**Fuse block for bolt-down fuses, 2 MEGA and 4 MIDI**

**Who and why**
- Installers of battery systems in campers, off-road vehicles and boats. They need to split one supply into fused circuits at one place.

**What it must do**
- Hold two MEGA fuses (M8 terminals, 50.8 mm centres) and four MIDI fuses (M5 terminals, 30 mm centres). Fuses are sold separately.
- Take the supply through one MEGA fuse, or directly on the common side for six fused outputs.
- Carry 32 V DC and 250 A continuous in total, in air up to 60 °C, with no part above 125 °C.
- Take cables of 35 to 70 mm² on the large terminals (lugs to 4.5 mm thick) and 6 to 16 mm² on the small ones (lugs to 2.5 mm).

**Use and handling**
- Terminals take 15 N·m (M8) and 5 N·m (M5) without turning, and joints stay tight through years of heating and cooling.
- A large cable may be pulled with 150 N.
- A fuse is changed from the front with ordinary sockets.
- In service, a tool dropped from above must not reach live metal. Fuses stay visible. Access is by hand, with a pull of 10 to 50 N.

**Fit and safety**
- Within 140 × 130 mm on the panel and 50 mm high, mountings included.
- Fixed to a flat panel, which may be metal, with M5 screws.
- At least 3 mm between circuits and to the panel.
- Plastics to UL 94 V-0. Damp, salty air from −40 °C; no immersion.

**Business**
- 20,000 a year, middle price.
- We have machining, sheet-metal work, presses and assembly benches. Suppliers offer casting, moulding, extrusion, heading, heat treatment, plating and standard hardware.

---

## What the brief fixes

The fuses set the terminal centres, and the lugs set how far the threads must reach. Three loads settle the rest: 250 A in the common conductor, 15 N·m on an M8 terminal, and a clamp force that must survive heat. At 15 N·m that force is about 15 / (0.2 × 0.008) = 9.4 kN. On M5, 5 N·m gives 5 kN.

Heights below are from the panel. The front is the edge where the MEGA outputs leave.

## Six fuses inside 140 mm

| Layout | Result |
|---|---|
| Six fuses in one row, straight busbar | The row is about 130 mm long. The outputs fill the front edge, so no tab fits there. 16.5 mm tabs on the ends make 163 mm, too long; tabs on the rear edge alone leave the cable side free to lift |
| Two MEGA fuses front to rear, four MIDI fuses across beside them, L-shaped busbar | 134.3 × 115 mm over tabs and troughs |

I take the second. The MEGA fuses stand 26.5 mm apart, which holds a 21 mm cable trough with 1.5 mm walls. The MIDI fuses stand 18 mm apart, for 13 mm troughs. MEGA outputs leave at the front and MIDI outputs on the right. Four spare troughs, three at the rear and one at the front, serve a direct feed or another cable route. Two tabs fit between the troughs of the long edges, with screws 98 mm apart. A third stands in the middle of the left edge, its screw 75 mm from their line.

## Keeping nylon out of the clamped joint

| Terminal | Verdict |
|---|---|
| Hexagon bolt pushed up through the plastic deck | Its head would press on at most 91 mm² of nylon at 9.4 kN, or at least 103 MPa. The nylon creeps and the joint loosens |
| Collar stud pushed into a moulded pocket | The joint is all metal, but the nut pulls only on the stud's own collar, so nothing holds the stud in the base |
| Collar stud moulded into the base | All metal and held. Costs the loading of twelve studs per shot |

I take the moulded-in stud. Its hexagon sits at least 7.5 mm deep in nylon and takes the torque. The peak pressure on the flats is 2T/(h·s²), with s the width of one flat:

- M8, 13 mm across flats: 2 × 15,000 / (7.5 × 7.5²) = 71 MPa.
- M5, 9 mm across flats: 2 × 5,000 / (7.5 × 5.2²) = 49 MPa.

A flange under the hexagon resists pull-out. On M8 it leaves a 67 mm² ledge, so 150 N gives 2.2 MPa.

## Level fuses on two collar heights

One end of each fuse lies on the busbar and the other on an isolated stud. Equal studs would need a loose spacer under six fuse ends, which gets lost at a fuse change. Instead the output collars stand at 20.5 mm and the busbar collars at 15.5 mm, and the 5 mm bar makes up the difference. The price is four kinds of stud.

The thickest M8 stack (blade 1, lug 4.5, washer 1.6, spring washer 2, nut 6.8) ends at 36.4 mm, and the shorter M8 stud reaches 39.5 mm. On M5 the stack ends at 30.7 mm and the stud at 33 mm.

Each blade touches the bar or the lug directly, so the steel clamps and carries little current.

## Copper for 250 A

I hold the bar to about 3.5 A/mm². The leg under the MEGA fuses is 18 × 5 mm, or 2.8 A/mm². The MIDI leg is 14.5 × 5 mm, or 3.4 A/mm². Beside the holes about 45 mm² remains, so the density rises to 5.6 A/mm² over a few millimetres.

A 3 mm bar would need a 24 mm wide MIDI leg. The MIDI fuse bodies hang below their blades and stop the leg on one side, so it would run under the second MEGA fuse, whose far end is another circuit.

If all 250 A ran from the far MEGA stud to the last MIDI stud, the bar would lose 250² × 0.0175 × (53/90 + 52/72.5) / 1000 = 1.4 W when cold. The fuses and their joints give off most of the heat.

## A cover that lets heat and cables out

The cover is clear, so the fuses can be seen. Its roof clears the highest stud by 2.2 mm. Vents 1.5 mm wide lie over the MEGA fuses and the two inner MIDI fuses. Arches of 22 × 26 mm and 13 × 18 mm stand over the six output troughs. Over the spare troughs a 1.4 mm panel remains, which the installer cuts out.

Two tongues catch 0.67 mm under ledges in the base. Their holding faces slope at 45°, so that a hand can pull the cover off. Screws would hold better but need a tool. Matching eyes on cover and base take a tether or seal.

## Pieces and processes at 20,000 a year

| Piece | Material | Process | What it asks of the shape |
|---|---|---|---|
| Base | PA6-GF30 V0 | Injection moulded round the studs | Cored underside, deck and skirt of 2.3 to 2.5 mm, 1.5 mm ribs, draft, no slides |
| Cover | PC V0, clear | Injection moulded | 1.8 mm wall, 3° draft, barbs outward so two mould halves form them |
| Busbar | Copper ETP, tinned | Cut from strip in a die, then drilled | Inner and outer edges alike, so the Ls nest without waste between them |
| M8 studs, 2 + 2 | Bolt steel 23MnB4, class 8.8, zinc plated | Cold headed, thread rolled | Radius at the shank root, thread ending short of the collar |
| M5 studs, 4 + 4 | Stainless steel 304, class A2-80, passivated | Cold headed, thread rolled | The same |

The busbar holes are drilled because the copper on their narrow side, 3.25 to 4.6 mm, is thinner than the bar. The studs number 240,000 a year. Turning an M8 output stud from 16.5 mm bar would cut away over half the metal, so heading wins.

Nuts (ISO 4032), flat washers (ISO 7089) and spring washers (DIN 127 B) are bought.

## Order of assembly

1. Load twelve studs into the mould. Core pins push them onto their seats as the mould shuts.
2. Mould the base.
3. Lower the busbar over its six studs.
4. Run on washers and nuts by hand. The installer takes them off, lays in fuses and lugs, then refits and tightens them.
5. Test continuity along the bar and insulation to the six isolated studs.
6. Clip the cover on.

## Check against the brief

| Target | Verdict |
|---|---|
| MEGA and MIDI seats | Met: 50.8 mm on M8, 30 mm on M5 |
| Both ways of feeding | Met; a direct feed needs its own fuse upstream |
| 250 A at 60 °C | **Missed** through a feed fuse. I estimate 27 W and 250 A up to 40 °C, so at 60 °C 250 × √(65/85) = 219 A, still to be tested. A direct feed loses less; to be tested. For the other, a feed fuse of higher rating must cut the loss below 27 × 65/85 = 20.6 W, as grommets in the arches will hold back air; its rating, and whether it still protects the cable and the block, have to be worked out |
| Cables and lugs | Met: full nuts over the thickest lugs, an arch or cut-out panel at each trough |
| 15 and 5 N·m without turning | To be tested; 71 and 49 MPa on the nylon |
| Joints stay tight | No nylon in any stack; heat cycling to be tested |
| 150 N cable pull | To be tested on the mounted block |
| Fuse change from the front | Met with an 8 mm and a deep 13 mm socket, as the M8 busbar studs stand up to 9 mm above their nuts; then the lug and the fuse under it lift off |
| Dropped tool, visible fuses | Visible: met. Tool: **missed** on a level panel, as a thin blade can pass the end vents over each MEGA fuse to bare metal, so these vents must go; the lugs' barrels reach out through the arches and need insulating sleeves; **missed** on an upright panel with output arches uppermost, where a tool can pass beside the cable. With either long edge uppermost, the 2 mm slits beside its latch open onto the busbar and need a screen. A slit V-0 rubber grommet must close each open arch round its sleeved lug, and a blind one each unused arch; they hold back air and drag on the cover, so the tests of heat and cover pull need them fitted. Their shape and hardness have to be worked out: each must reach down into its trough, fit every cable size and let the cover lift off |
| Cover pull 10 to 50 N | Met by estimate without grommets. Each tongue, 12 × 1.8 mm and 13.5 mm long, takes about 11 N to bend 0.67 mm (PC at 2,300 MPa); at 45° and friction 0.2 the pull is 2 × 11 × 1.5 = 33 N, or about 16 N with one long edge lifted first. Steeper barbs would hold better. To be tested with the grommets fitted, as it varies strongly with friction |
| 140 × 130 × 50 mm | Met: 134.3 × 115 × 45 mm |
| M5 screws, flat panel | Met: 5.5 mm holes |
| 3 mm clearance | Met from studs to panel, 4.5 mm, and between M5 lugs 13 mm wide, 18 − 13 = 5 mm. M8 lugs 23.5 mm wide leave 26.5 − 23.5 = 3 mm only when centred, so a barrier taller than the lugs must stand between them |
| V-0 plastics | Not shown yet: the grades must be listed as V-0 at the thinnest walls, about 1.1 mm in the base and 1.4 mm in the cover |
| Damp, salty air, −40 °C | To be tested |
| Middle price | Not costed; pieces and tools have to be priced before release |

The trade-offs I accept, and what stays open:

- Until a larger feed fuse is proved, a steady load above 200 A should be fed on the common side, because a 250 A fuse then no longer runs near its rating. That doesn't close the miss.
- At 5 N·m the M5 thread carries 5,000 / 14.2 = 352 MPa in tension, and about 1.3 × 352 = 458 MPa with the twist of tightening added. That would pass the yield of A2-70 stainless, 450 MPa, so the studs are A2-80 (600 MPa), which is harder to head. The torque limit still matters.
- The core pins leave small holes under the studs. There, 4.5 mm of air insulates them from the panel.
- Output and busbar studs look alike and must not be mixed in the mould, so the loading jig has to gauge their collars.
- The third tab adds 7.7 mm to the length and a screw to fit. Without it both screws would lie on one line, 50 mm from the far MEGA terminals, and a pull there would tip the block.
- Zinc on the M8 studs will corrode before the stainless M5 studs do. If it fails the salt test, they need zinc-nickel plating.
- The troughs and vents are open to dust and damp.

The model that follows still lacks the grommets, the larger feed fuse, the closed end vents, the slit screens and the M8 lug barrier. I won't release it without them.

design.py (build123d, millimetres) builds the pieces and their assembly, and ends with product, the parts list, where each made piece names the folder of its shop programs. Its other words: bodies: what moves as one, the first standing still; joins: how the copies of a body hold; joints: a tree, each at 0 in the pose drawn; stops: copies that meet at the end of a range; order: each copy with the way it comes from, and how far; show: about six seconds of the product at work; stands: false if it is held, hung or bolted down; mounted: what a wall, door or bench holds; beside: lies by the product; limbs: a latch, tab or flap that bends as part of its piece; yearly: how many are made in a year; spec: the ratings, loads, sizes and flows of such a product; tools: tool points with their payload.

FILE: design.py
from collections import namedtuple
from math import cos, radians, tan

from build123d import *


# Fuse seats: strip holder 50.8 on M8 studs, strip holder 30 on M5 studs
SEAT = 20.5  # all six fuses lie at the level of the busbar's top
MEGA_SPAN, MEGA_COLUMNS = 50.8, (-38.8, -12.3)
MIDI_SPAN, MIDI_X, MIDI_PITCH = 30, 29, 18
MIDI_ROWS = [(row - 1.5) * MIDI_PITCH for row in range(4)]
BUS_X, BUS_Y = MIDI_X - MIDI_SPAN / 2, MEGA_SPAN / 2
M8_OUTPUTS, M8_BUS = [(x, -BUS_Y) for x in MEGA_COLUMNS], [(x, BUS_Y) for x in MEGA_COLUMNS]
M5_OUTPUTS, M5_BUS = [(BUS_X + MIDI_SPAN, y) for y in MIDI_ROWS], [(BUS_X, y) for y in MIDI_ROWS]
M8_SPOTS, M5_SPOTS = M8_OUTPUTS + M8_BUS, M5_OUTPUTS + M5_BUS

# Base
LENGTH, WIDTH, DECK, CORNER, DRAFT = 111, 82, 14, 4, 1
WALL, SKIRT, RIB, RIB_DEPTH, ROOT_R = 2.5, 2.3, 1.5, 10.5, 0.6
Trough = namedtuple("Trough", "width depth radius reach")
WIDE, NARROW = Trough(21, 5, 18, 6.5), Trough(13, 3.6, 8.5, 4.5)
TROUGH_WALL, TROUGH_OUT = 1.5, 6.8
TAB_X, TAB_W, TAB_REACH, TAB_HOLE = 11.5, 17, 8, 5.5  # the hole clears an M5 screw
TAB_FLOOR, TAB_RIM, TAB_ROOT, TAB_TIP, TAB_WEB = 2.5, 1.2, 9.2, 4.2, (3, 5)
TAB_RIBS = 23  # apart
FACET_W, SHUT_OFF = 20, 3
FLARE = DECK * tan(radians(SHUT_OFF))
SLOT_L, SLOT_W, SLOT_Y = 18, 3.5, 36.5
LEDGE_L, LEDGE_W = 14, 1.1  # under each slot's outer edge
EYE_D, EYE_HOLE, EYE_T, EYE_REACH, EYE_Y, EYE_BLEND = 8.5, 4, 2.5, 4.5, -27.5, 3
LIP_R, LIP_T, LIP_H, LIP_LEG = 2.7, 2, 2.5, 0.7
PAD_L, PAD_W, PAD_H = 14, 15.5, 2.5  # a full wall round each M5 output collar
BARRIER_H, BARRIER_R, MEGA_BARRIER, MEGA_BARRIER_Y, MIDI_BARRIER = 6, 0.5, 29, -2, 15
SPRUE_AT, SPRUE_D = ((MEGA_COLUMNS[1] + BUS_X) / 2, 0), 3

# Studs (M8 class 8.8, M5 A2-80), ISO 4032 nuts, ISO 7089 washers and DIN 127 B spring washers
Size = namedtuple("Size", "d pitch flats nut bore washer_d washer_t spring_d spring_b spring_t collar neck_d flange_d boss_d pin_d")
M8 = Size(d=8, pitch=1.25, flats=13, nut=6.8, bore=8.4, washer_d=16, washer_t=1.6, spring_d=14.8, spring_b=3, spring_t=2,
          collar=13, neck_d=7.1, flange_d=16.5, boss_d=21, pin_d=5)
M5 = Size(d=5, pitch=0.8, flats=8, nut=4.7, bore=5.3, washer_d=10, washer_t=1, spring_d=9.2, spring_b=1.8, spring_t=1.2,
          collar=9, neck_d=4.4, flange_d=11.5, boss_d=15.5, pin_d=3)
M8_OUTPUT_TIP, M8_BUS_TIP, M5_TIP = 39.5, 41, 33  # two threads stand above a nut over a lug 4.5 (M8) or 2.5 (M5) thick
POINT, RUN_OUT, NECK_R = 0.9, 1.5, 0.05  # the tip's chamfer and the neck's length in pitches, its root radius in diameters
FOOT, FLANGE_T, FLANGE_EDGE = 4.5, 2, 0.4  # FOOT: from the wall to the live end of a stud

# Busbar: 90 mm2 in the wide leg and 72.5 mm2 in the narrow one, 2.8 and 3.4 A/mm2 at 250 A.
# For this the narrow leg reaches 2.5 past the ends of the MIDI blades
BUS_T, BUS_M8_HOLE = 5, 8.8
BUS_WIDE, BUS_NARROW, BUS_END, BUS_R, M8_HOLE, M5_HOLE = 18, 14.5, 9, 2.5, 8.5, 5.5
BUS_EDGE = 6  # from the M5 holes to the edge that faces the MIDI fuses' bodies, and to the leg's end
BUS_LEFT, BUS_OUTER = MEGA_COLUMNS[0] - BUS_END, BUS_X + BUS_EDGE
BUS_INNER, BUS_FRONT, BUS_REAR = BUS_OUTER - BUS_NARROW, MIDI_ROWS[0] - BUS_EDGE, BUS_Y + BUS_WIDE / 2
BUS_SEAT = SEAT - BUS_T

COVER_H, COVER_WALL, COVER_PLAY, COVER_R, COVER_X = 31, 1.8, 0.3, 2.5, 180
ARCHES, PANEL_T = {WIDE: (22, 26), NARROW: (13, 18)}, 1.4  # width and height, for lugs to 70 and 16 mm2
VENT_L, VENT_W, VENT_PITCH, VENTS = 14, 1.5, 5, 7
BRACE_T, BRACE_H = 1.6, 7
LATCH_W, LATCH_SLIT, LATCH_ROOT, LATCH_DOWN = 12, 2, 11, 6
BARB, BARB_LAND, BARB_ANGLE, LEAD_ANGLE = 0.8, 0.5, 45, 25
LATCH_Y = SLOT_Y + SLOT_W / 2 - COVER_PLAY

# Bought fuses: length, width, thickness
MEGA_BLADE, MEGA_BODY, MEGA_WINDOW, MEGA_FLARE = (67.5, 16.2, 1), (29.5, 18.5, 8), (13, 10.5, 1.4), 5
MEGA_CROWN, MEGA_SHOULDER, MEGA_SCOOP, MEGA_LINK, GUSSET_L, GUSSET_W, GUSSET_Y = 17.5, 4.6, 13, 4, 3, 2, 3.8
MIDI_BLADE, MIDI_BODY = (42, 12, 0.8), (16.6, 12, 4)
MIDI_HUMP, MIDI_CROWN, MIDI_RISE, MIDI_LINK, MIDI_WALL = 11, 7, 2.2, 3.5, 1

ON_FLOOR, FROM_EDGE = (Align.CENTER, Align.CENTER, Align.MIN), (Align.CENTER, Align.MIN)
ON_DECK = Plane.XY.offset(DECK)
IN_PAD = Rot(Z=30)  # a collar's flat faces its trough


def front_and_rear(x):
    """Places on the base's two long edges, with y pointing outward."""
    return [Location((x, -WIDTH / 2, 0), (0, 0, 180)), Location((x, WIDTH / 2, 0))]


TABS = front_and_rear(TAB_X)  # the rear tab is like the front one
LEFT_TAB = Location((-LENGTH / 2, 0, 0), (0, 0, 90))  # holds down the end with the far MEGA terminals
TROUGHS = [*[(WIDE, place) for x in MEGA_COLUMNS for place in front_and_rear(x)],
           *[(NARROW, place) for place in front_and_rear(BUS_X + MIDI_SPAN)],
           *[(NARROW, Location((LENGTH / 2, y, 0), (0, 0, -90))) for y in MIDI_ROWS]]
SPARE_TROUGHS = [(size, place) for size, place in TROUGHS if place.position.Y > BUS_REAR or size == NARROW and place.position.Y < BUS_FRONT]


def hang(depth, mode=Mode.ADD, draft=DRAFT):
    """Extrudes a sketch that lies on the deck downward, narrowing by the draft."""
    add(extrude(amount=depth, taper=draft, mode=Mode.PRIVATE).mirror(ON_DECK), mode=mode)


def trough(size, wall=0, past=0):
    """A cable trough's hollow, or with a wall its outside."""
    with BuildPart() as body:
        with BuildSketch(ON_DECK), Locations((0, -size.reach - wall)):
            Rectangle(size.width + 2 * wall, size.reach + wall + TROUGH_OUT + past, align=FROM_EDGE)
        hang(DECK)
        with BuildSketch(Plane.XZ), Locations((0, DECK - size.depth + size.radius)):
            Circle(size.radius + wall)
        extrude(amount=WIDTH, both=True, mode=Mode.INTERSECT)
    return body.part


def tab():
    """A rimmed mounting tab, on a facet of the skirt that is drafted upward."""
    root = -SKIRT / 2
    with BuildPart() as body:
        with BuildSketch():
            SlotCenterToCenter(2 * TAB_REACH, TAB_W, rotation=90)
        extrude(amount=DECK, taper=DRAFT)
        with BuildSketch(ON_DECK):
            SlotCenterToCenter(2 * TAB_REACH, TAB_W - 2 * TAB_RIM, rotation=90)
        hang(DECK - TAB_FLOOR, Mode.SUBTRACT)
        fillet(body.edges().filter_by_position(Axis.Z, TAB_FLOOR - 0.1, TAB_FLOOR + 0.1), ROOT_R)
        split(bisect_by=Plane((0, 0, TAB_ROOT), z_dir=(0, TAB_ROOT - TAB_TIP, TAB_REACH + TAB_W / 2)), keep=Keep.BOTTOM)
        split(bisect_by=Plane.XZ.offset(-root), keep=Keep.BOTTOM)
        with BuildSketch():  # webs at the root
            Polygon((-FACET_W / 2, 0), (FACET_W / 2, 0), (FACET_W / 2 - TAB_WEB[0], TAB_WEB[1]),
                    (TAB_WEB[0] - FACET_W / 2, TAB_WEB[1]), align=None)
        extrude(amount=TAB_FLOOR, taper=DRAFT)
        for z, width, proud in ((0, FACET_W, DECK * tan(radians(DRAFT))), (DECK, FACET_W + 2 * FLARE, 0)):
            with BuildSketch(Plane.XY.offset(z)), Locations((0, root)):
                Rectangle(width, proud - root, align=FROM_EDGE)
        loft(ruled=True)
        with Locations((0, TAB_REACH)):
            Hole(TAB_HOLE / 2)
    return body.part


def latch_slots():
    """Slots for the cover's latches."""
    with BuildSketch() as slots, Locations((TAB_X, 0)), GridLocations(0, 2 * SLOT_Y, 1, 2):
        Rectangle(SLOT_L, SLOT_W)
    return slots.sketch


def tether_eye():
    """The outline of the eye, which blends into the left wall."""
    root = -LENGTH / 2 + ROOT_R
    with BuildSketch() as eye:
        with Locations((-LENGTH / 2, EYE_Y)):
            SlotCenterToCenter(2 * EYE_REACH, EYE_D)
        with Locations((root, EYE_Y)):
            Rectangle(EYE_D, 2 * EYE_D, align=(Align.MIN, Align.CENTER))
        fillet(eye.vertices().sort_by_distance((root, EYE_Y))[:2], EYE_BLEND)
    return eye.sketch


def blank_base():
    """The base before the studs' room is taken out."""
    with BuildPart() as base:
        with BuildSketch(ON_DECK):
            RectangleRounded(LENGTH, WIDTH, CORNER)
        hang(DECK)
        with BuildSketch():  # cored underside
            RectangleRounded(LENGTH - 2 * SKIRT, WIDTH - 2 * SKIRT, CORNER - SKIRT)
        extrude(amount=DECK - WALL, taper=DRAFT, mode=Mode.SUBTRACT)
        fillet(base.edges(Select.LAST).group_by(Axis.Z)[-1], ROOT_R)
        for size, spots in ((M8, M8_SPOTS), (M5, M5_SPOTS)):
            with BuildSketch(ON_DECK), Locations(spots):  # bosses keep the live studs off the wall
                Circle(size.boss_d / 2)
            hang(DECK - FOOT + WALL)
        for x in (*MEGA_COLUMNS, BUS_X, BUS_X + MIDI_SPAN):  # ribs through the bosses
            with BuildSketch(ON_DECK), Locations((x, 0)):
                Rectangle(RIB, 2 * MIDI_ROWS[-1] if x == BUS_X else WIDTH - SKIRT)
            hang(RIB_DEPTH)
        with BuildSketch(ON_DECK), GridLocations(0, MIDI_PITCH, 1, len(MIDI_ROWS)):
            Rectangle(LENGTH - SKIRT, RIB)
        hang(RIB_DEPTH)
        with BuildSketch(ON_DECK), Locations(TABS), Locations((0, -SKIRT / 2)), GridLocations(TAB_RIBS, 0, 2, 1):
            Rectangle(RIB, (WIDTH - SKIRT) / 2 - MIDI_ROWS[-1], align=(Align.CENTER, Align.MAX))  # carry each tab past its slot
        hang(RIB_DEPTH)
        for size, spots in ((M8, M8_SPOTS), (M5, M5_SPOTS)):
            with BuildSketch(), Locations(spots):  # left by the pins that hold the studs up in the mould
                Circle(size.pin_d / 2)
            extrude(amount=FOOT, taper=DRAFT, mode=Mode.SUBTRACT)

        for size, place in TROUGHS:
            add(place * trough(size, TROUGH_WALL))
            add(place * trough(size, past=1), mode=Mode.SUBTRACT)
        add([place * tab() for place in (*TABS, LEFT_TAB)])
        with BuildSketch(ON_DECK):
            add(latch_slots())
        hang(WALL + ROOT_R, Mode.SUBTRACT)
        with BuildSketch(), Locations((TAB_X, 0)), GridLocations(0, 2 * SLOT_Y + SLOT_W, 1, 2):  # ledges for the barbs
            Rectangle(LEDGE_L, 2 * (LEDGE_W + (DECK - WALL) * tan(radians(DRAFT))))
        extrude(amount=DECK - WALL, taper=DRAFT, mode=Mode.SUBTRACT)
        with BuildSketch(ON_DECK.offset(-EYE_T)):
            add(tether_eye())
        extrude(amount=EYE_T, taper=-DRAFT)
        with Locations((-LENGTH / 2 - EYE_REACH, EYE_Y)):
            Hole(EYE_HOLE / 2)

        with BuildSketch(ON_DECK), Locations([(LENGTH / 2 - NARROW.reach, y) for y in MIDI_ROWS]):  # pads, flush with the troughs' ends
            Rectangle(PAD_L, PAD_W, align=(Align.MAX, Align.CENTER))
        extrude(amount=PAD_H, taper=DRAFT)
        with BuildSketch(ON_DECK):  # barriers between the fuses
            with Locations((sum(MEGA_COLUMNS) / 2, MEGA_BARRIER_Y), (SPRUE_AT[0], MEGA_BARRIER_Y)):
                Rectangle(RIB, MEGA_BARRIER)
            with Locations((MIDI_X, 0)), GridLocations(0, MIDI_PITCH, 1, len(MIDI_ROWS) - 1):
                Rectangle(MIDI_BARRIER, RIB)
        extrude(amount=BARRIER_H, taper=DRAFT)
        fillet(base.edges().group_by(Axis.Z)[-1], BARRIER_R)
        with BuildSketch(ON_DECK.offset(BARRIER_H)), Locations(SPRUE_AT):
            Circle(SPRUE_D / 2)
        extrude(amount=-BARRIER_H, taper=-SHUT_OFF)
        with BuildSketch(ON_DECK):  # corner lips locate the cover
            RectangleRounded(LENGTH - 2 * (CORNER - LIP_R), WIDTH - 2 * (CORNER - LIP_R), LIP_R)
            Rectangle(LENGTH - 2 * (CORNER - LIP_R + LIP_T), WIDTH - 2 * (CORNER - LIP_R + LIP_T), mode=Mode.SUBTRACT)
            Rectangle(LENGTH - 2 * (CORNER + LIP_LEG), WIDTH, mode=Mode.SUBTRACT)
            Rectangle(LENGTH, WIDTH - 2 * (CORNER + LIP_LEG), mode=Mode.SUBTRACT)
        extrude(amount=LIP_H)
        draft(base.faces(Select.LAST).filter_by_position(Axis.Z, DECK + LIP_H / 4, DECK + 0.75 * LIP_H), ON_DECK, DRAFT)
    return base.part


def make_base():
    with BuildPart() as base:
        add(blank_base())
        add(studs_in_place(), mode=Mode.SUBTRACT)
    return base.part


def corner_r(flats):
    """A radius that just takes in the hexagon."""
    return flats / 2 / cos(radians(30)) + 0.2


def chamfered(flats, z, inward):
    """The 30 degree chamfer of a hexagon's corners at its face z, as two points of a half section."""
    face = flats / 2 - 0.2
    return [(face, z), (corner_r(flats), z + inward * (corner_r(flats) - face) * tan(radians(30)))][::inward]


def stud(size, seat, tip):
    """A collar stud, with z = 0 on the deck. The nut clamps against the collar, so no nylon is in the stack."""
    seat, tip, end = seat - DECK, tip - DECK, FOOT - DECK
    r, neck, point, thread = size.d / 2, size.neck_d / 2, POINT * size.pitch, seat + RUN_OUT * size.pitch
    with BuildPart() as part:
        with BuildSketch(Plane.YZ) as half:  # the hexagon runs down through the boss and takes the nut's torque
            Polygon((0, end), (corner_r(size.collar), end), *chamfered(size.collar, seat, -1), (neck, seat),
                    (neck, thread - size.pitch / 2), (r, thread), (r, tip - point), (r - point, tip), (0, tip), align=None)
            fillet(half.vertices().sort_by_distance((neck, seat))[0], NECK_R * size.d)
        revolve(axis=Axis.Z)
        with BuildSketch():
            RegularPolygon(size.collar / 2, 6, major_radius=False)
        extrude(amount=tip, both=True, mode=Mode.INTERSECT)
        with Locations((0, 0, end)):  # a flange against pulling out
            Cylinder(size.flange_d / 2, FLANGE_T, align=ON_FLOOR)
        chamfer(part.edges().group_by(Axis.Z)[0], FLANGE_EDGE)
    return part.part


def make_m8_output_stud():
    return stud(M8, SEAT, M8_OUTPUT_TIP)


def make_m8_bus_stud():
    return stud(M8, BUS_SEAT, M8_BUS_TIP)


def make_m5_output_stud():
    return stud(M5, SEAT, M5_TIP)


def make_m5_bus_stud():
    return stud(M5, BUS_SEAT, M5_TIP)


def studs_in_place():
    kinds = ((make_m8_output_stud(), M8_OUTPUTS, Rot()), (make_m8_bus_stud(), M8_BUS, Rot()),
             (make_m5_output_stud(), M5_OUTPUTS, IN_PAD), (make_m5_bus_stud(), M5_BUS, Rot()))
    return [Pos(x, y, DECK) * turn * piece for piece, spots, turn in kinds for x, y in spots]


def make_busbar():
    """A flat L on six collars of one height. Its inner edge is the outer edge of the next L in the strip."""
    with BuildPart() as bar:
        with BuildSketch() as plan:
            Polygon((BUS_INNER, BUS_FRONT), (BUS_OUTER, BUS_FRONT), (BUS_OUTER, BUS_REAR), (BUS_LEFT, BUS_REAR),
                    (BUS_LEFT, BUS_REAR - BUS_WIDE), (BUS_INNER, BUS_REAR - BUS_WIDE), align=None)
            elbow = [plan.vertices().sort_by_distance(at)[0] for at in ((BUS_OUTER, BUS_REAR), (BUS_INNER, BUS_REAR - BUS_WIDE))]
            fillet(elbow, BUS_R)
        extrude(amount=BUS_T)
        with Locations(M8_BUS):
            Hole(BUS_M8_HOLE / 2)
        with Locations(M5_BUS):
            Hole(M5_HOLE / 2)
    return bar.part


def cover_body(wall=0):
    """The cover's outside, or with a wall the room in it. It fits over the corner lips, and a bay brings each long wall over its slot."""
    grow = LIP_R + COVER_PLAY + COVER_WALL - wall - CORNER
    with BuildPart() as body:
        with BuildSketch():
            RectangleRounded(LENGTH + 2 * grow, WIDTH + 2 * grow, CORNER + grow)
            with Locations(TABS), Locations((0, LATCH_Y - wall - WIDTH / 2)):
                Rectangle(SLOT_L + 2 * wall, SLOT_L, align=FROM_EDGE, mode=Mode.SUBTRACT)
        extrude(amount=COVER_H - wall, taper=SHUT_OFF)
        fillet(body.edges().group_by(Axis.Z)[-1], COVER_R - wall)
    return body.part


def arch(size):
    """The opening over a cable trough."""
    width, height = ARCHES[size]
    with BuildPart() as opening:
        with BuildSketch(Plane.XZ) as outline:
            Trapezoid(width, height, 90 - SHUT_OFF, align=FROM_EDGE)
            fillet(outline.vertices().group_by(Axis.Y)[-1], 0.4 * width)
        extrude(amount=CORNER, both=True)
    return opening.part


def latch():
    """The end of a latch's tongue, below the cover's rim, with its barb outward; y = 0 at the base's edge."""
    lean, face = tan(radians(SHUT_OFF)), LATCH_Y - WIDTH / 2
    root, crest = face + WALL * lean, -WALL - BARB * tan(radians(90 - BARB_ANGLE))
    tip = root + BARB - (LATCH_DOWN + crest - BARB_LAND) * tan(radians(LEAD_ANGLE))
    with BuildPart() as tongue:
        with BuildSketch(Plane.YZ):
            Polygon((face - COVER_WALL, 0), (face - COVER_WALL + LATCH_DOWN * lean, -LATCH_DOWN), (tip, -LATCH_DOWN),
                    (root + BARB, crest - BARB_LAND), (root + BARB, crest), (root, -WALL), (face, 0), align=None)
        extrude(amount=LATCH_W / 2, both=True)
        with BuildSketch():
            Rectangle(LATCH_W, SLOT_L)
        add(extrude(amount=LATCH_DOWN, taper=SHUT_OFF, mode=Mode.PRIVATE).mirror(Plane.XY), mode=Mode.INTERSECT)
    return tongue.part


def make_cover():
    """The cover, with z = 0 at its rim, which stands on the deck."""
    with BuildPart() as cover:
        add(cover_body())
        with BuildSketch(Plane.XY.offset(COVER_WALL)):  # lies on the base's eye, for a tether or seal
            add(tether_eye())
        extrude(amount=-COVER_WALL, taper=-DRAFT)
        with Locations((-LENGTH / 2 - EYE_REACH, EYE_Y)):
            Hole(EYE_HOLE / 2)
        add(cover_body(COVER_WALL), mode=Mode.SUBTRACT)
        with BuildSketch(Plane.XY.offset(COVER_H - COVER_WALL - BRACE_H)), Locations((TAB_X, 0)), GridLocations(SLOT_L + BRACE_T, 0, 2, 1):
            Rectangle(BRACE_T - 2 * BRACE_H * tan(radians(DRAFT)), 2 * (LATCH_Y - COVER_R))  # braces under the roof back the latches
        extrude(amount=BRACE_H + COVER_WALL / 2, taper=-DRAFT)
        for size, place in TROUGHS:  # over a spare trough a thin panel is left, which the installer cuts out
            opening = place * arch(size)
            add(opening & cover_body(PANEL_T) if (size, place) in SPARE_TROUGHS else opening, mode=Mode.SUBTRACT)
        with BuildSketch(Plane.XY.offset(COVER_H - COVER_WALL)), Locations([(x, 0) for x in (*MEGA_COLUMNS, MIDI_X)]):
            with GridLocations(0, VENT_PITCH, 1, VENTS):  # vents over the fuses' bodies
                SlotOverall(VENT_L, VENT_W)
        extrude(amount=COVER_WALL, taper=SHUT_OFF, mode=Mode.SUBTRACT)
        with BuildSketch(), Locations((TAB_X, 0)), GridLocations(LATCH_W + LATCH_SLIT, 2 * LATCH_Y, 2, 2):  # slits free the tongues
            Rectangle(LATCH_SLIT, 2 * SLOT_W)
        extrude(amount=LATCH_ROOT, taper=DRAFT, mode=Mode.SUBTRACT)
        add([place * latch() for place in TABS])
    return cover.part


def make_nut(size):
    with BuildPart() as nut:
        with BuildSketch(Plane.YZ):
            Polygon((size.d / 2, 0), *chamfered(size.flats, 0, 1), *chamfered(size.flats, size.nut, -1),
                    (size.d / 2, size.nut), align=None)
        revolve(axis=Axis.Z)
        with BuildSketch():
            RegularPolygon(size.flats / 2, 6, major_radius=False)
        extrude(amount=size.nut, mode=Mode.INTERSECT)
    return nut.part


def make_washer(size):
    with BuildPart() as washer:
        Cylinder(size.washer_d / 2, size.washer_t, align=ON_FLOOR)
        Hole(size.bore / 2)
    return washer.part


def make_spring_washer(size):
    with BuildPart() as washer:  # pressed flat by its nut; it stands twice as high when free
        Cylinder(size.spring_d / 2, size.spring_t, align=ON_FLOOR)
        Hole(size.spring_d / 2 - size.spring_b)
        with Locations(Location((size.spring_d / 2, 0, size.spring_t / 2), (30, 0, 0))):
            Box(size.spring_d / 2, 0.12 * size.spring_b + 0.1, 4 * size.spring_t, mode=Mode.SUBTRACT)
    return washer.part


def make_mega_blade():
    length, width, thick = MEGA_BLADE
    with BuildPart() as blade:
        with BuildSketch():
            RectangleRounded(length, width, 1.2)
            with PolarLocations((MEGA_BODY[0] + MEGA_FLARE) / 2, 2):  # each end flares out to the body's width
                Polygon((-MEGA_FLARE / 2, -MEGA_BODY[1] / 2), (0, -MEGA_BODY[1] / 2), (MEGA_FLARE / 2, -width / 2),
                        (MEGA_FLARE / 2, width / 2), (0, MEGA_BODY[1] / 2), (-MEGA_FLARE / 2, MEGA_BODY[1] / 2), align=None)
            with Locations((-3, MEGA_LINK), (3, -MEGA_LINK)):  # these leave an S-shaped link
                SlotOverall(width, 2, rotation=90, mode=Mode.SUBTRACT)
            with GridLocations(MEGA_SPAN, 0, 2, 1):
                Circle(M8_HOLE / 2, mode=Mode.SUBTRACT)
        extrude(amount=thick)
        with Locations((0, 0, thick)):  # tin spot
            Cone(1.7, 1, 0.7, align=ON_FLOOR)
    return blade.part


def make_mega_body():
    length, width, height = MEGA_BODY
    middle, rise = Plane.XY.offset(MEGA_BLADE[2] / 2), (height - MEGA_SHOULDER) / 2
    with BuildPart() as body:
        with BuildSketch(middle):
            RectangleRounded(length, width, 0.8)
            with GridLocations(MEGA_SPAN, 0, 2, 1):  # room for lugs and washers
                Circle(MEGA_SCOOP, mode=Mode.SUBTRACT)
        extrude(amount=MEGA_SHOULDER / 2, both=True)
        with BuildSketch(middle):
            Rectangle(MEGA_CROWN, width)
        extrude(amount=height / 2, both=True)
        for y in (-GUSSET_Y, GUSSET_Y):
            with BuildSketch(Plane.XZ.offset(y)), Locations((0, (MEGA_BLADE[2] + MEGA_SHOULDER) / 2)):
                Polygon((-MEGA_CROWN / 2 - GUSSET_L, 0), (MEGA_CROWN / 2 + GUSSET_L, 0), (MEGA_CROWN / 2, rise),
                        (-MEGA_CROWN / 2, rise), align=None)
            extrude(amount=GUSSET_W / 2, both=True)
        with BuildSketch(middle.offset(height / 2)):  # chamber round the link
            RectangleRounded(*MEGA_WINDOW[:2], 1)
        extrude(amount=MEGA_WINDOW[2] - height, mode=Mode.SUBTRACT)
        add([make_mega_blade(), make_mega_window()], mode=Mode.SUBTRACT)
    return body.part


def make_mega_window():
    length, width, thick = MEGA_WINDOW
    underside = Plane.XY.offset((MEGA_BLADE[2] + MEGA_BODY[2]) / 2 - thick)
    with BuildPart() as window:
        with BuildSketch(underside):
            RectangleRounded(length, width, 1)
        extrude(amount=thick)
        with BuildSketch(underside):  # flange, caught in the body
            RectangleRounded(length + 2, width + 2, 1)
        extrude(amount=thick / 2)
    return window.part


def make_midi_blade():
    length, width, thick = MIDI_BLADE
    with BuildPart() as blade:
        with BuildSketch():
            RectangleRounded(length, width, 1.8)
            with GridLocations(0, width, 1, 2):  # these leave the link
                Rectangle(MIDI_BODY[0], 2 * MIDI_WALL, mode=Mode.SUBTRACT)
                RectangleRounded(MIDI_CROWN - 2, width - MIDI_LINK, 2, mode=Mode.SUBTRACT)
            with GridLocations(length + 5, 0, 2, 1):  # notched ends
                Circle(3.5, mode=Mode.SUBTRACT)
            with GridLocations(MIDI_SPAN, 0, 2, 1):
                Circle(M5_HOLE / 2, mode=Mode.SUBTRACT)
        extrude(amount=thick)
        with Locations((0, 0, thick)):  # tin spot
            Cone(1.5, 0.8, 0.7, align=ON_FLOOR)
    return blade.part


def make_midi_body():
    length, width, height = MIDI_BODY
    top = (MIDI_BLADE[2] + height) / 2
    with BuildPart() as body:
        with Locations((0, 0, top - height)):
            Box(length, width, height, align=ON_FLOOR)
        with BuildSketch(Plane.XZ), Locations((0, top)):
            Polygon((-MIDI_HUMP / 2, 0), (MIDI_HUMP / 2, 0), (MIDI_CROWN / 2, MIDI_RISE), (-MIDI_CROWN / 2, MIDI_RISE), align=None)
        extrude(amount=width / 2, both=True)
        with Locations((0, 0, top - height + MIDI_WALL)):  # chamber round the link
            Box(MIDI_CROWN, width - 2 * MIDI_WALL, height + MIDI_RISE - 2 * MIDI_WALL, align=ON_FLOOR, mode=Mode.SUBTRACT)
        with Locations((0, 0, top)), GridLocations((length + MIDI_HUMP) / 2, width - 4.5, 2, 2):  # staking dimples
            Hole(0.9, 0.8)
        add(make_midi_blade(), mode=Mode.SUBTRACT)
    return body.part


M8_STACK, M5_STACK = SEAT + MEGA_BLADE[2], SEAT + MIDI_BLADE[2]
MEGA_PLACES = [Location((x, 0, SEAT), (0, 0, 90)) for x in MEGA_COLUMNS]
MIDI_PLACES = [Location((MIDI_X, y, SEAT)) for y in MIDI_ROWS]

if __name__ == "__main__":
    assembly = Compound(children=[
        make_base(),  # Base-1
        *[Pos(x, y, DECK) * make_m8_output_stud() for x, y in M8_OUTPUTS],  # M8 output stud
        *[Pos(x, y, DECK) * make_m8_bus_stud() for x, y in M8_BUS],  # M8 bus stud
        *[Pos(x, y, DECK) * IN_PAD * make_m5_output_stud() for x, y in M5_OUTPUTS],  # M5 output stud
        *[Pos(x, y, DECK) * make_m5_bus_stud() for x, y in M5_BUS],  # M5 bus stud
        Pos(0, 0, BUS_SEAT) * make_busbar(),  # Busbar-1
        *[place * make_mega_blade() for place in MEGA_PLACES],  # MEGA fuse blade
        *[place * make_mega_body() for place in MEGA_PLACES],  # MEGA fuse body
        *[place * make_mega_window() for place in MEGA_PLACES],  # MEGA fuse window
        *[place * make_midi_blade() for place in MIDI_PLACES],  # MIDI fuse blade
        *[place * make_midi_body() for place in MIDI_PLACES],  # MIDI fuse body
        *[Pos(x, y, M8_STACK) * make_washer(M8) for x, y in M8_SPOTS],  # M8 washer
        *[Pos(x, y, M8_STACK + M8.washer_t) * Rot(Z=-100) * make_spring_washer(M8) for x, y in M8_SPOTS],  # M8 spring washer
        *[Pos(x, y, M8_STACK + M8.washer_t + M8.spring_t) * Rot(Z=30) * make_nut(M8) for x, y in M8_SPOTS],  # M8 nut
        *[Pos(x, y, M5_STACK) * make_washer(M5) for x, y in M5_SPOTS],  # M5 washer
        *[Pos(x, y, M5_STACK + M5.washer_t) * make_spring_washer(M5) for x, y in M5_SPOTS],  # M5 spring washer
        *[Pos(x, y, M5_STACK + M5.washer_t + M5.spring_t) * make_nut(M5) for x, y in M5_SPOTS],  # M5 nut
        Location((COVER_X, 0, COVER_H), (0, 180, 0)) * make_cover(),  # Cover-1
    ])


def copies(name, count):
    return [f"{name}-{n}" for n in range(1, count + 1)]


def made_stud(folder, size, seat, tip):
    material, finish = ("bolt steel 23MnB4", "zinc steel") if size == M8 else ("stainless steel 304", "stainless steel")
    thread = {"male": True, "d": size.d, "pitch": size.pitch,
              "from": [0, 0, seat - DECK + RUN_OUT * size.pitch], "to": [0, 0, tip - DECK - POINT * size.pitch]}
    return {"folder": folder, "material": material, "finish": finish, "threads": [thread]}


# The fuses are the installer's choice; these are the largest that a way may take
MEGA = "MEGA bolt-down fuse, M8 at 50.8, 32 V 250 A"
MIDI = "MIDI bolt-down fuse, M5 at 30, 32 V 80 A"
AMBER = "#b8902c clear plastic"
STUDS = copies("M8 output stud", 2) + copies("M8 bus stud", 2) + copies("M5 output stud", 4) + copies("M5 bus stud", 4)
UP, LIFT = [0, 0, 1], 24

# Changing a fuse: both nuts are run off, then the fuse is lifted off its studs by hand. At 0 its nuts clamp it.
FUSES = {f"MEGA fuse {n}": (M8, M8_SPOTS, (n, n + 2), [f"MEGA fuse {part}-{n}" for part in ("blade", "body", "window")]) for n in (1, 2)}
FUSES |= {f"MIDI fuse {n}": (M5, M5_SPOTS, (n, n + 4), [f"MIDI fuse {part}-{n}" for part in ("blade", "body")]) for n in (1, 2, 3, 4)}
bodies, joints, stops, nuts_off = {"frame": ["Base-1"]}, [], [], {}
for fuse, (size, spots, ends, parts) in FUSES.items():
    turns = 360 * LIFT / size.pitch
    nuts_off[fuse] = {f"M{size.d} nut {n}": turns for n in ends}
    for nut, n in zip(nuts_off[fuse], ends):
        bodies[nut] = [f"M{size.d} nut-{n}"]
        joints.append({"name": nut, "type": "screw", "on": "frame", "moves": nut, "at": [*spots[n - 1], DECK], "axis": UP,
                       "pitch": size.pitch, "range": [0, turns], "comes_out": True})
        stops.append({"joint": nut, "at": 0, "between": [f"M{size.d} nut-{n}", f"M{size.d} spring washer-{n}"]})
    bodies[fuse] = parts + [f"M{size.d} {washer}-{n}" for washer in ("washer", "spring washer") for n in ends]
    joints.append({"name": fuse, "type": "slide", "on": "frame", "moves": fuse, "at": [*spots[ends[0] - 1], DECK], "axis": UP,
                   "range": [0, LIFT - 3], "after": nuts_off[fuse], "comes_out": True, "holds_by": "hand"})
    stops.append({"joint": fuse, "at": 0, "between": [parts[0], "Busbar-1"]})
CHANGED = ("MEGA fuse 2", "MIDI fuse 1")
CHANGED_NUTS = nuts_off[CHANGED[0]] | nuts_off[CHANGED[1]]

COVER_LIFT, LATCH_BEND, LATCHES = 40, 4, {"front latch": -1, "rear latch": 1}
bodies["cover"] = ["Cover-1"]
joints.append({"name": "cover", "type": "turn-slide", "on": "frame", "moves": "cover", "at": [COVER_X / 2, 0, (DECK + COVER_H) / 2],
               "axis": UP, "about": [0, -1, 0], "range": {"slide": [0, COVER_LIFT], "turn": [0, 180]},
               "after": {"cover.slide": COVER_LIFT}, "loose": True, "holds_by": "hand"})
limbs = [{"name": name, "of": "Cover-1", "range": [0, LATCH_BEND], "axis": [side, 0, 0],
          "at": [COVER_X - TAB_X, side * (LATCH_Y - COVER_WALL), COVER_H - LATCH_ROOT],
          "box": [[TAB_X - (LATCH_W + LATCH_SLIT) / 2, side * LATCH_Y - SLOT_W, -LATCH_ROOT],
                  [TAB_X + (LATCH_W + LATCH_SLIT) / 2, side * LATCH_Y + SLOT_W, LATCH_ROOT]]} for name, side in LATCHES.items()]

product = {
    "name": "MEGA and MIDI fuse distribution block",
    "yearly": 20000,
    "pieces": {
        "Base": {"folder": "base", "material": "PA6-GF30 V0", "finish": "black plastic"},
        "Cover": {"folder": "cover", "material": "PC V0", "finish": "clear"},
        "Busbar": {"folder": "busbar", "material": "copper ETP", "finish": "tin"},
        "M8 output stud": made_stud("m8_output_stud", M8, SEAT, M8_OUTPUT_TIP),
        "M8 bus stud": made_stud("m8_bus_stud", M8, BUS_SEAT, M8_BUS_TIP),
        "M5 output stud": made_stud("m5_output_stud", M5, SEAT, M5_TIP),
        "M5 bus stud": made_stud("m5_bus_stud", M5, BUS_SEAT, M5_TIP),
        # Blade, body and window are the parts of one bought fuse; the block is sold without fuses.
        "MEGA fuse blade": {"bought": MEGA, "material": "copper", "finish": "tin", "grams": 9},
        "MEGA fuse body": {"bought": MEGA, "material": "PA6-GF30 V0", "finish": "#2b2b2e plastic", "grams": 3},
        "MEGA fuse window": {"bought": MEGA, "material": "PC V0", "finish": AMBER, "grams": 0.2},
        "MIDI fuse blade": {"bought": MIDI, "material": "copper", "finish": "tin", "grams": 2.6},
        "MIDI fuse body": {"bought": MIDI, "material": "PC V0", "finish": AMBER, "grams": 0.8},
        "M8 washer": {"bought": "ISO7089 M8", "finish": "zinc steel"},
        "M8 spring washer": {"bought": "spring lock washer M8, DIN 127 B, 8.1 x 14.8 x 2", "material": "spring steel", "finish": "zinc steel", "grams": 1.6},
        "M8 nut": {"bought": "ISO4032 M8", "finish": "zinc steel"},
        "M5 washer": {"bought": "ISO7089 M5", "finish": "stainless steel"},
        "M5 spring washer": {"bought": "spring lock washer M5, DIN 127 B, 5.1 x 9.2 x 1.2", "material": "stainless spring steel 301", "finish": "stainless steel", "grams": 0.4},
        "M5 nut": {"bought": "ISO4032 M5", "finish": "stainless steel"},
    },
    "bodies": bodies,
    "joins": [["Base-1", name, "overmould"] for name in STUDS],
    "joints": joints,
    "stops": stops,
    "limbs": limbs,
    "order": [
        {"put": STUDS},  # stood in the mould
        {"put": ["Base-1"], "from": [0, 0, -1], "travel": 25},
        {"put": ["Busbar-1"], "from": UP, "travel": 30},
        *[{"put": parts, "from": UP, "travel": 30} for *_, parts in FUSES.values()],
        *[{"put": copies(f"M8 {part}", 4) + copies(f"M5 {part}", 8), "from": UP, "travel": 25} for part in ("washer", "spring washer", "nut")],
        {"put": ["Cover-1"], "from": UP, "travel": 40},
    ],
    "show": [
        {"move": CHANGED_NUTS, "seconds": 1.3},
        {"move": dict.fromkeys(CHANGED, LIFT - 3), "seconds": 0.7},
        {"move": dict.fromkeys(CHANGED, 0), "seconds": 0.7},
        {"move": dict.fromkeys(CHANGED_NUTS, 0), "seconds": 1.3},
        {"move": {"cover.slide": COVER_LIFT}, "seconds": 0.4},
        {"move": {"cover.turn": 180} | dict.fromkeys(LATCHES, LATCH_BEND), "seconds": 1},
        {"move": {"cover.slide": 0}, "seconds": 0.6},
        {"move": dict.fromkeys(LATCHES, 0), "seconds": 0.4},
    ],
    "stands": False,
    "mounted": ["Base-1"],
    "beside": ["Cover-1"],
    "spec": {
        "volts": 32, "amps": 250, "ka": 2, "grams": 460, "size": [134.3, 115, 41],  # amps: of all ways together
        "watts_lost": 27,
        "mates": [*[[f"M8 output stud-{n}", "strip holder 50.8", [x, 0, SEAT], UP] for n, x in enumerate(MEGA_COLUMNS, 1)],
                  *[[f"M5 output stud-{n}", "strip holder 30", [MIDI_X, y, SEAT], UP] for n, y in enumerate(MIDI_ROWS, 1)],
                  *[[name, "stud M8", [*spot, M8_STACK], UP] for name, spot in zip(STUDS, M8_SPOTS)]],
        "loads": [{"joint": "M8 nut 1", "newton_metres": 15}, {"joint": "M5 nut 1", "newton_metres": 5},
                  {"on": "M8 output stud-1", "newtons": 150, "way": [0, -1, 0], "at": [*M8_OUTPUTS[0], M8_STACK]},  # a cable's pull
                  {"on": "M8 output stud-1", "newtons": 150, "way": UP, "at": [*M8_OUTPUTS[0], M8_STACK]},
                  {"on": "Base-1", "newtons": 100, "way": [0, 0, -1], "at": [-LENGTH / 2 - EYE_REACH, EYE_Y, DECK]}],  # a thumb on the eye
        "swap": {"pull": UP, "grip": "MEGA fuse body-1", "release": "nuts", "live": False, "tools": True},
    },
}
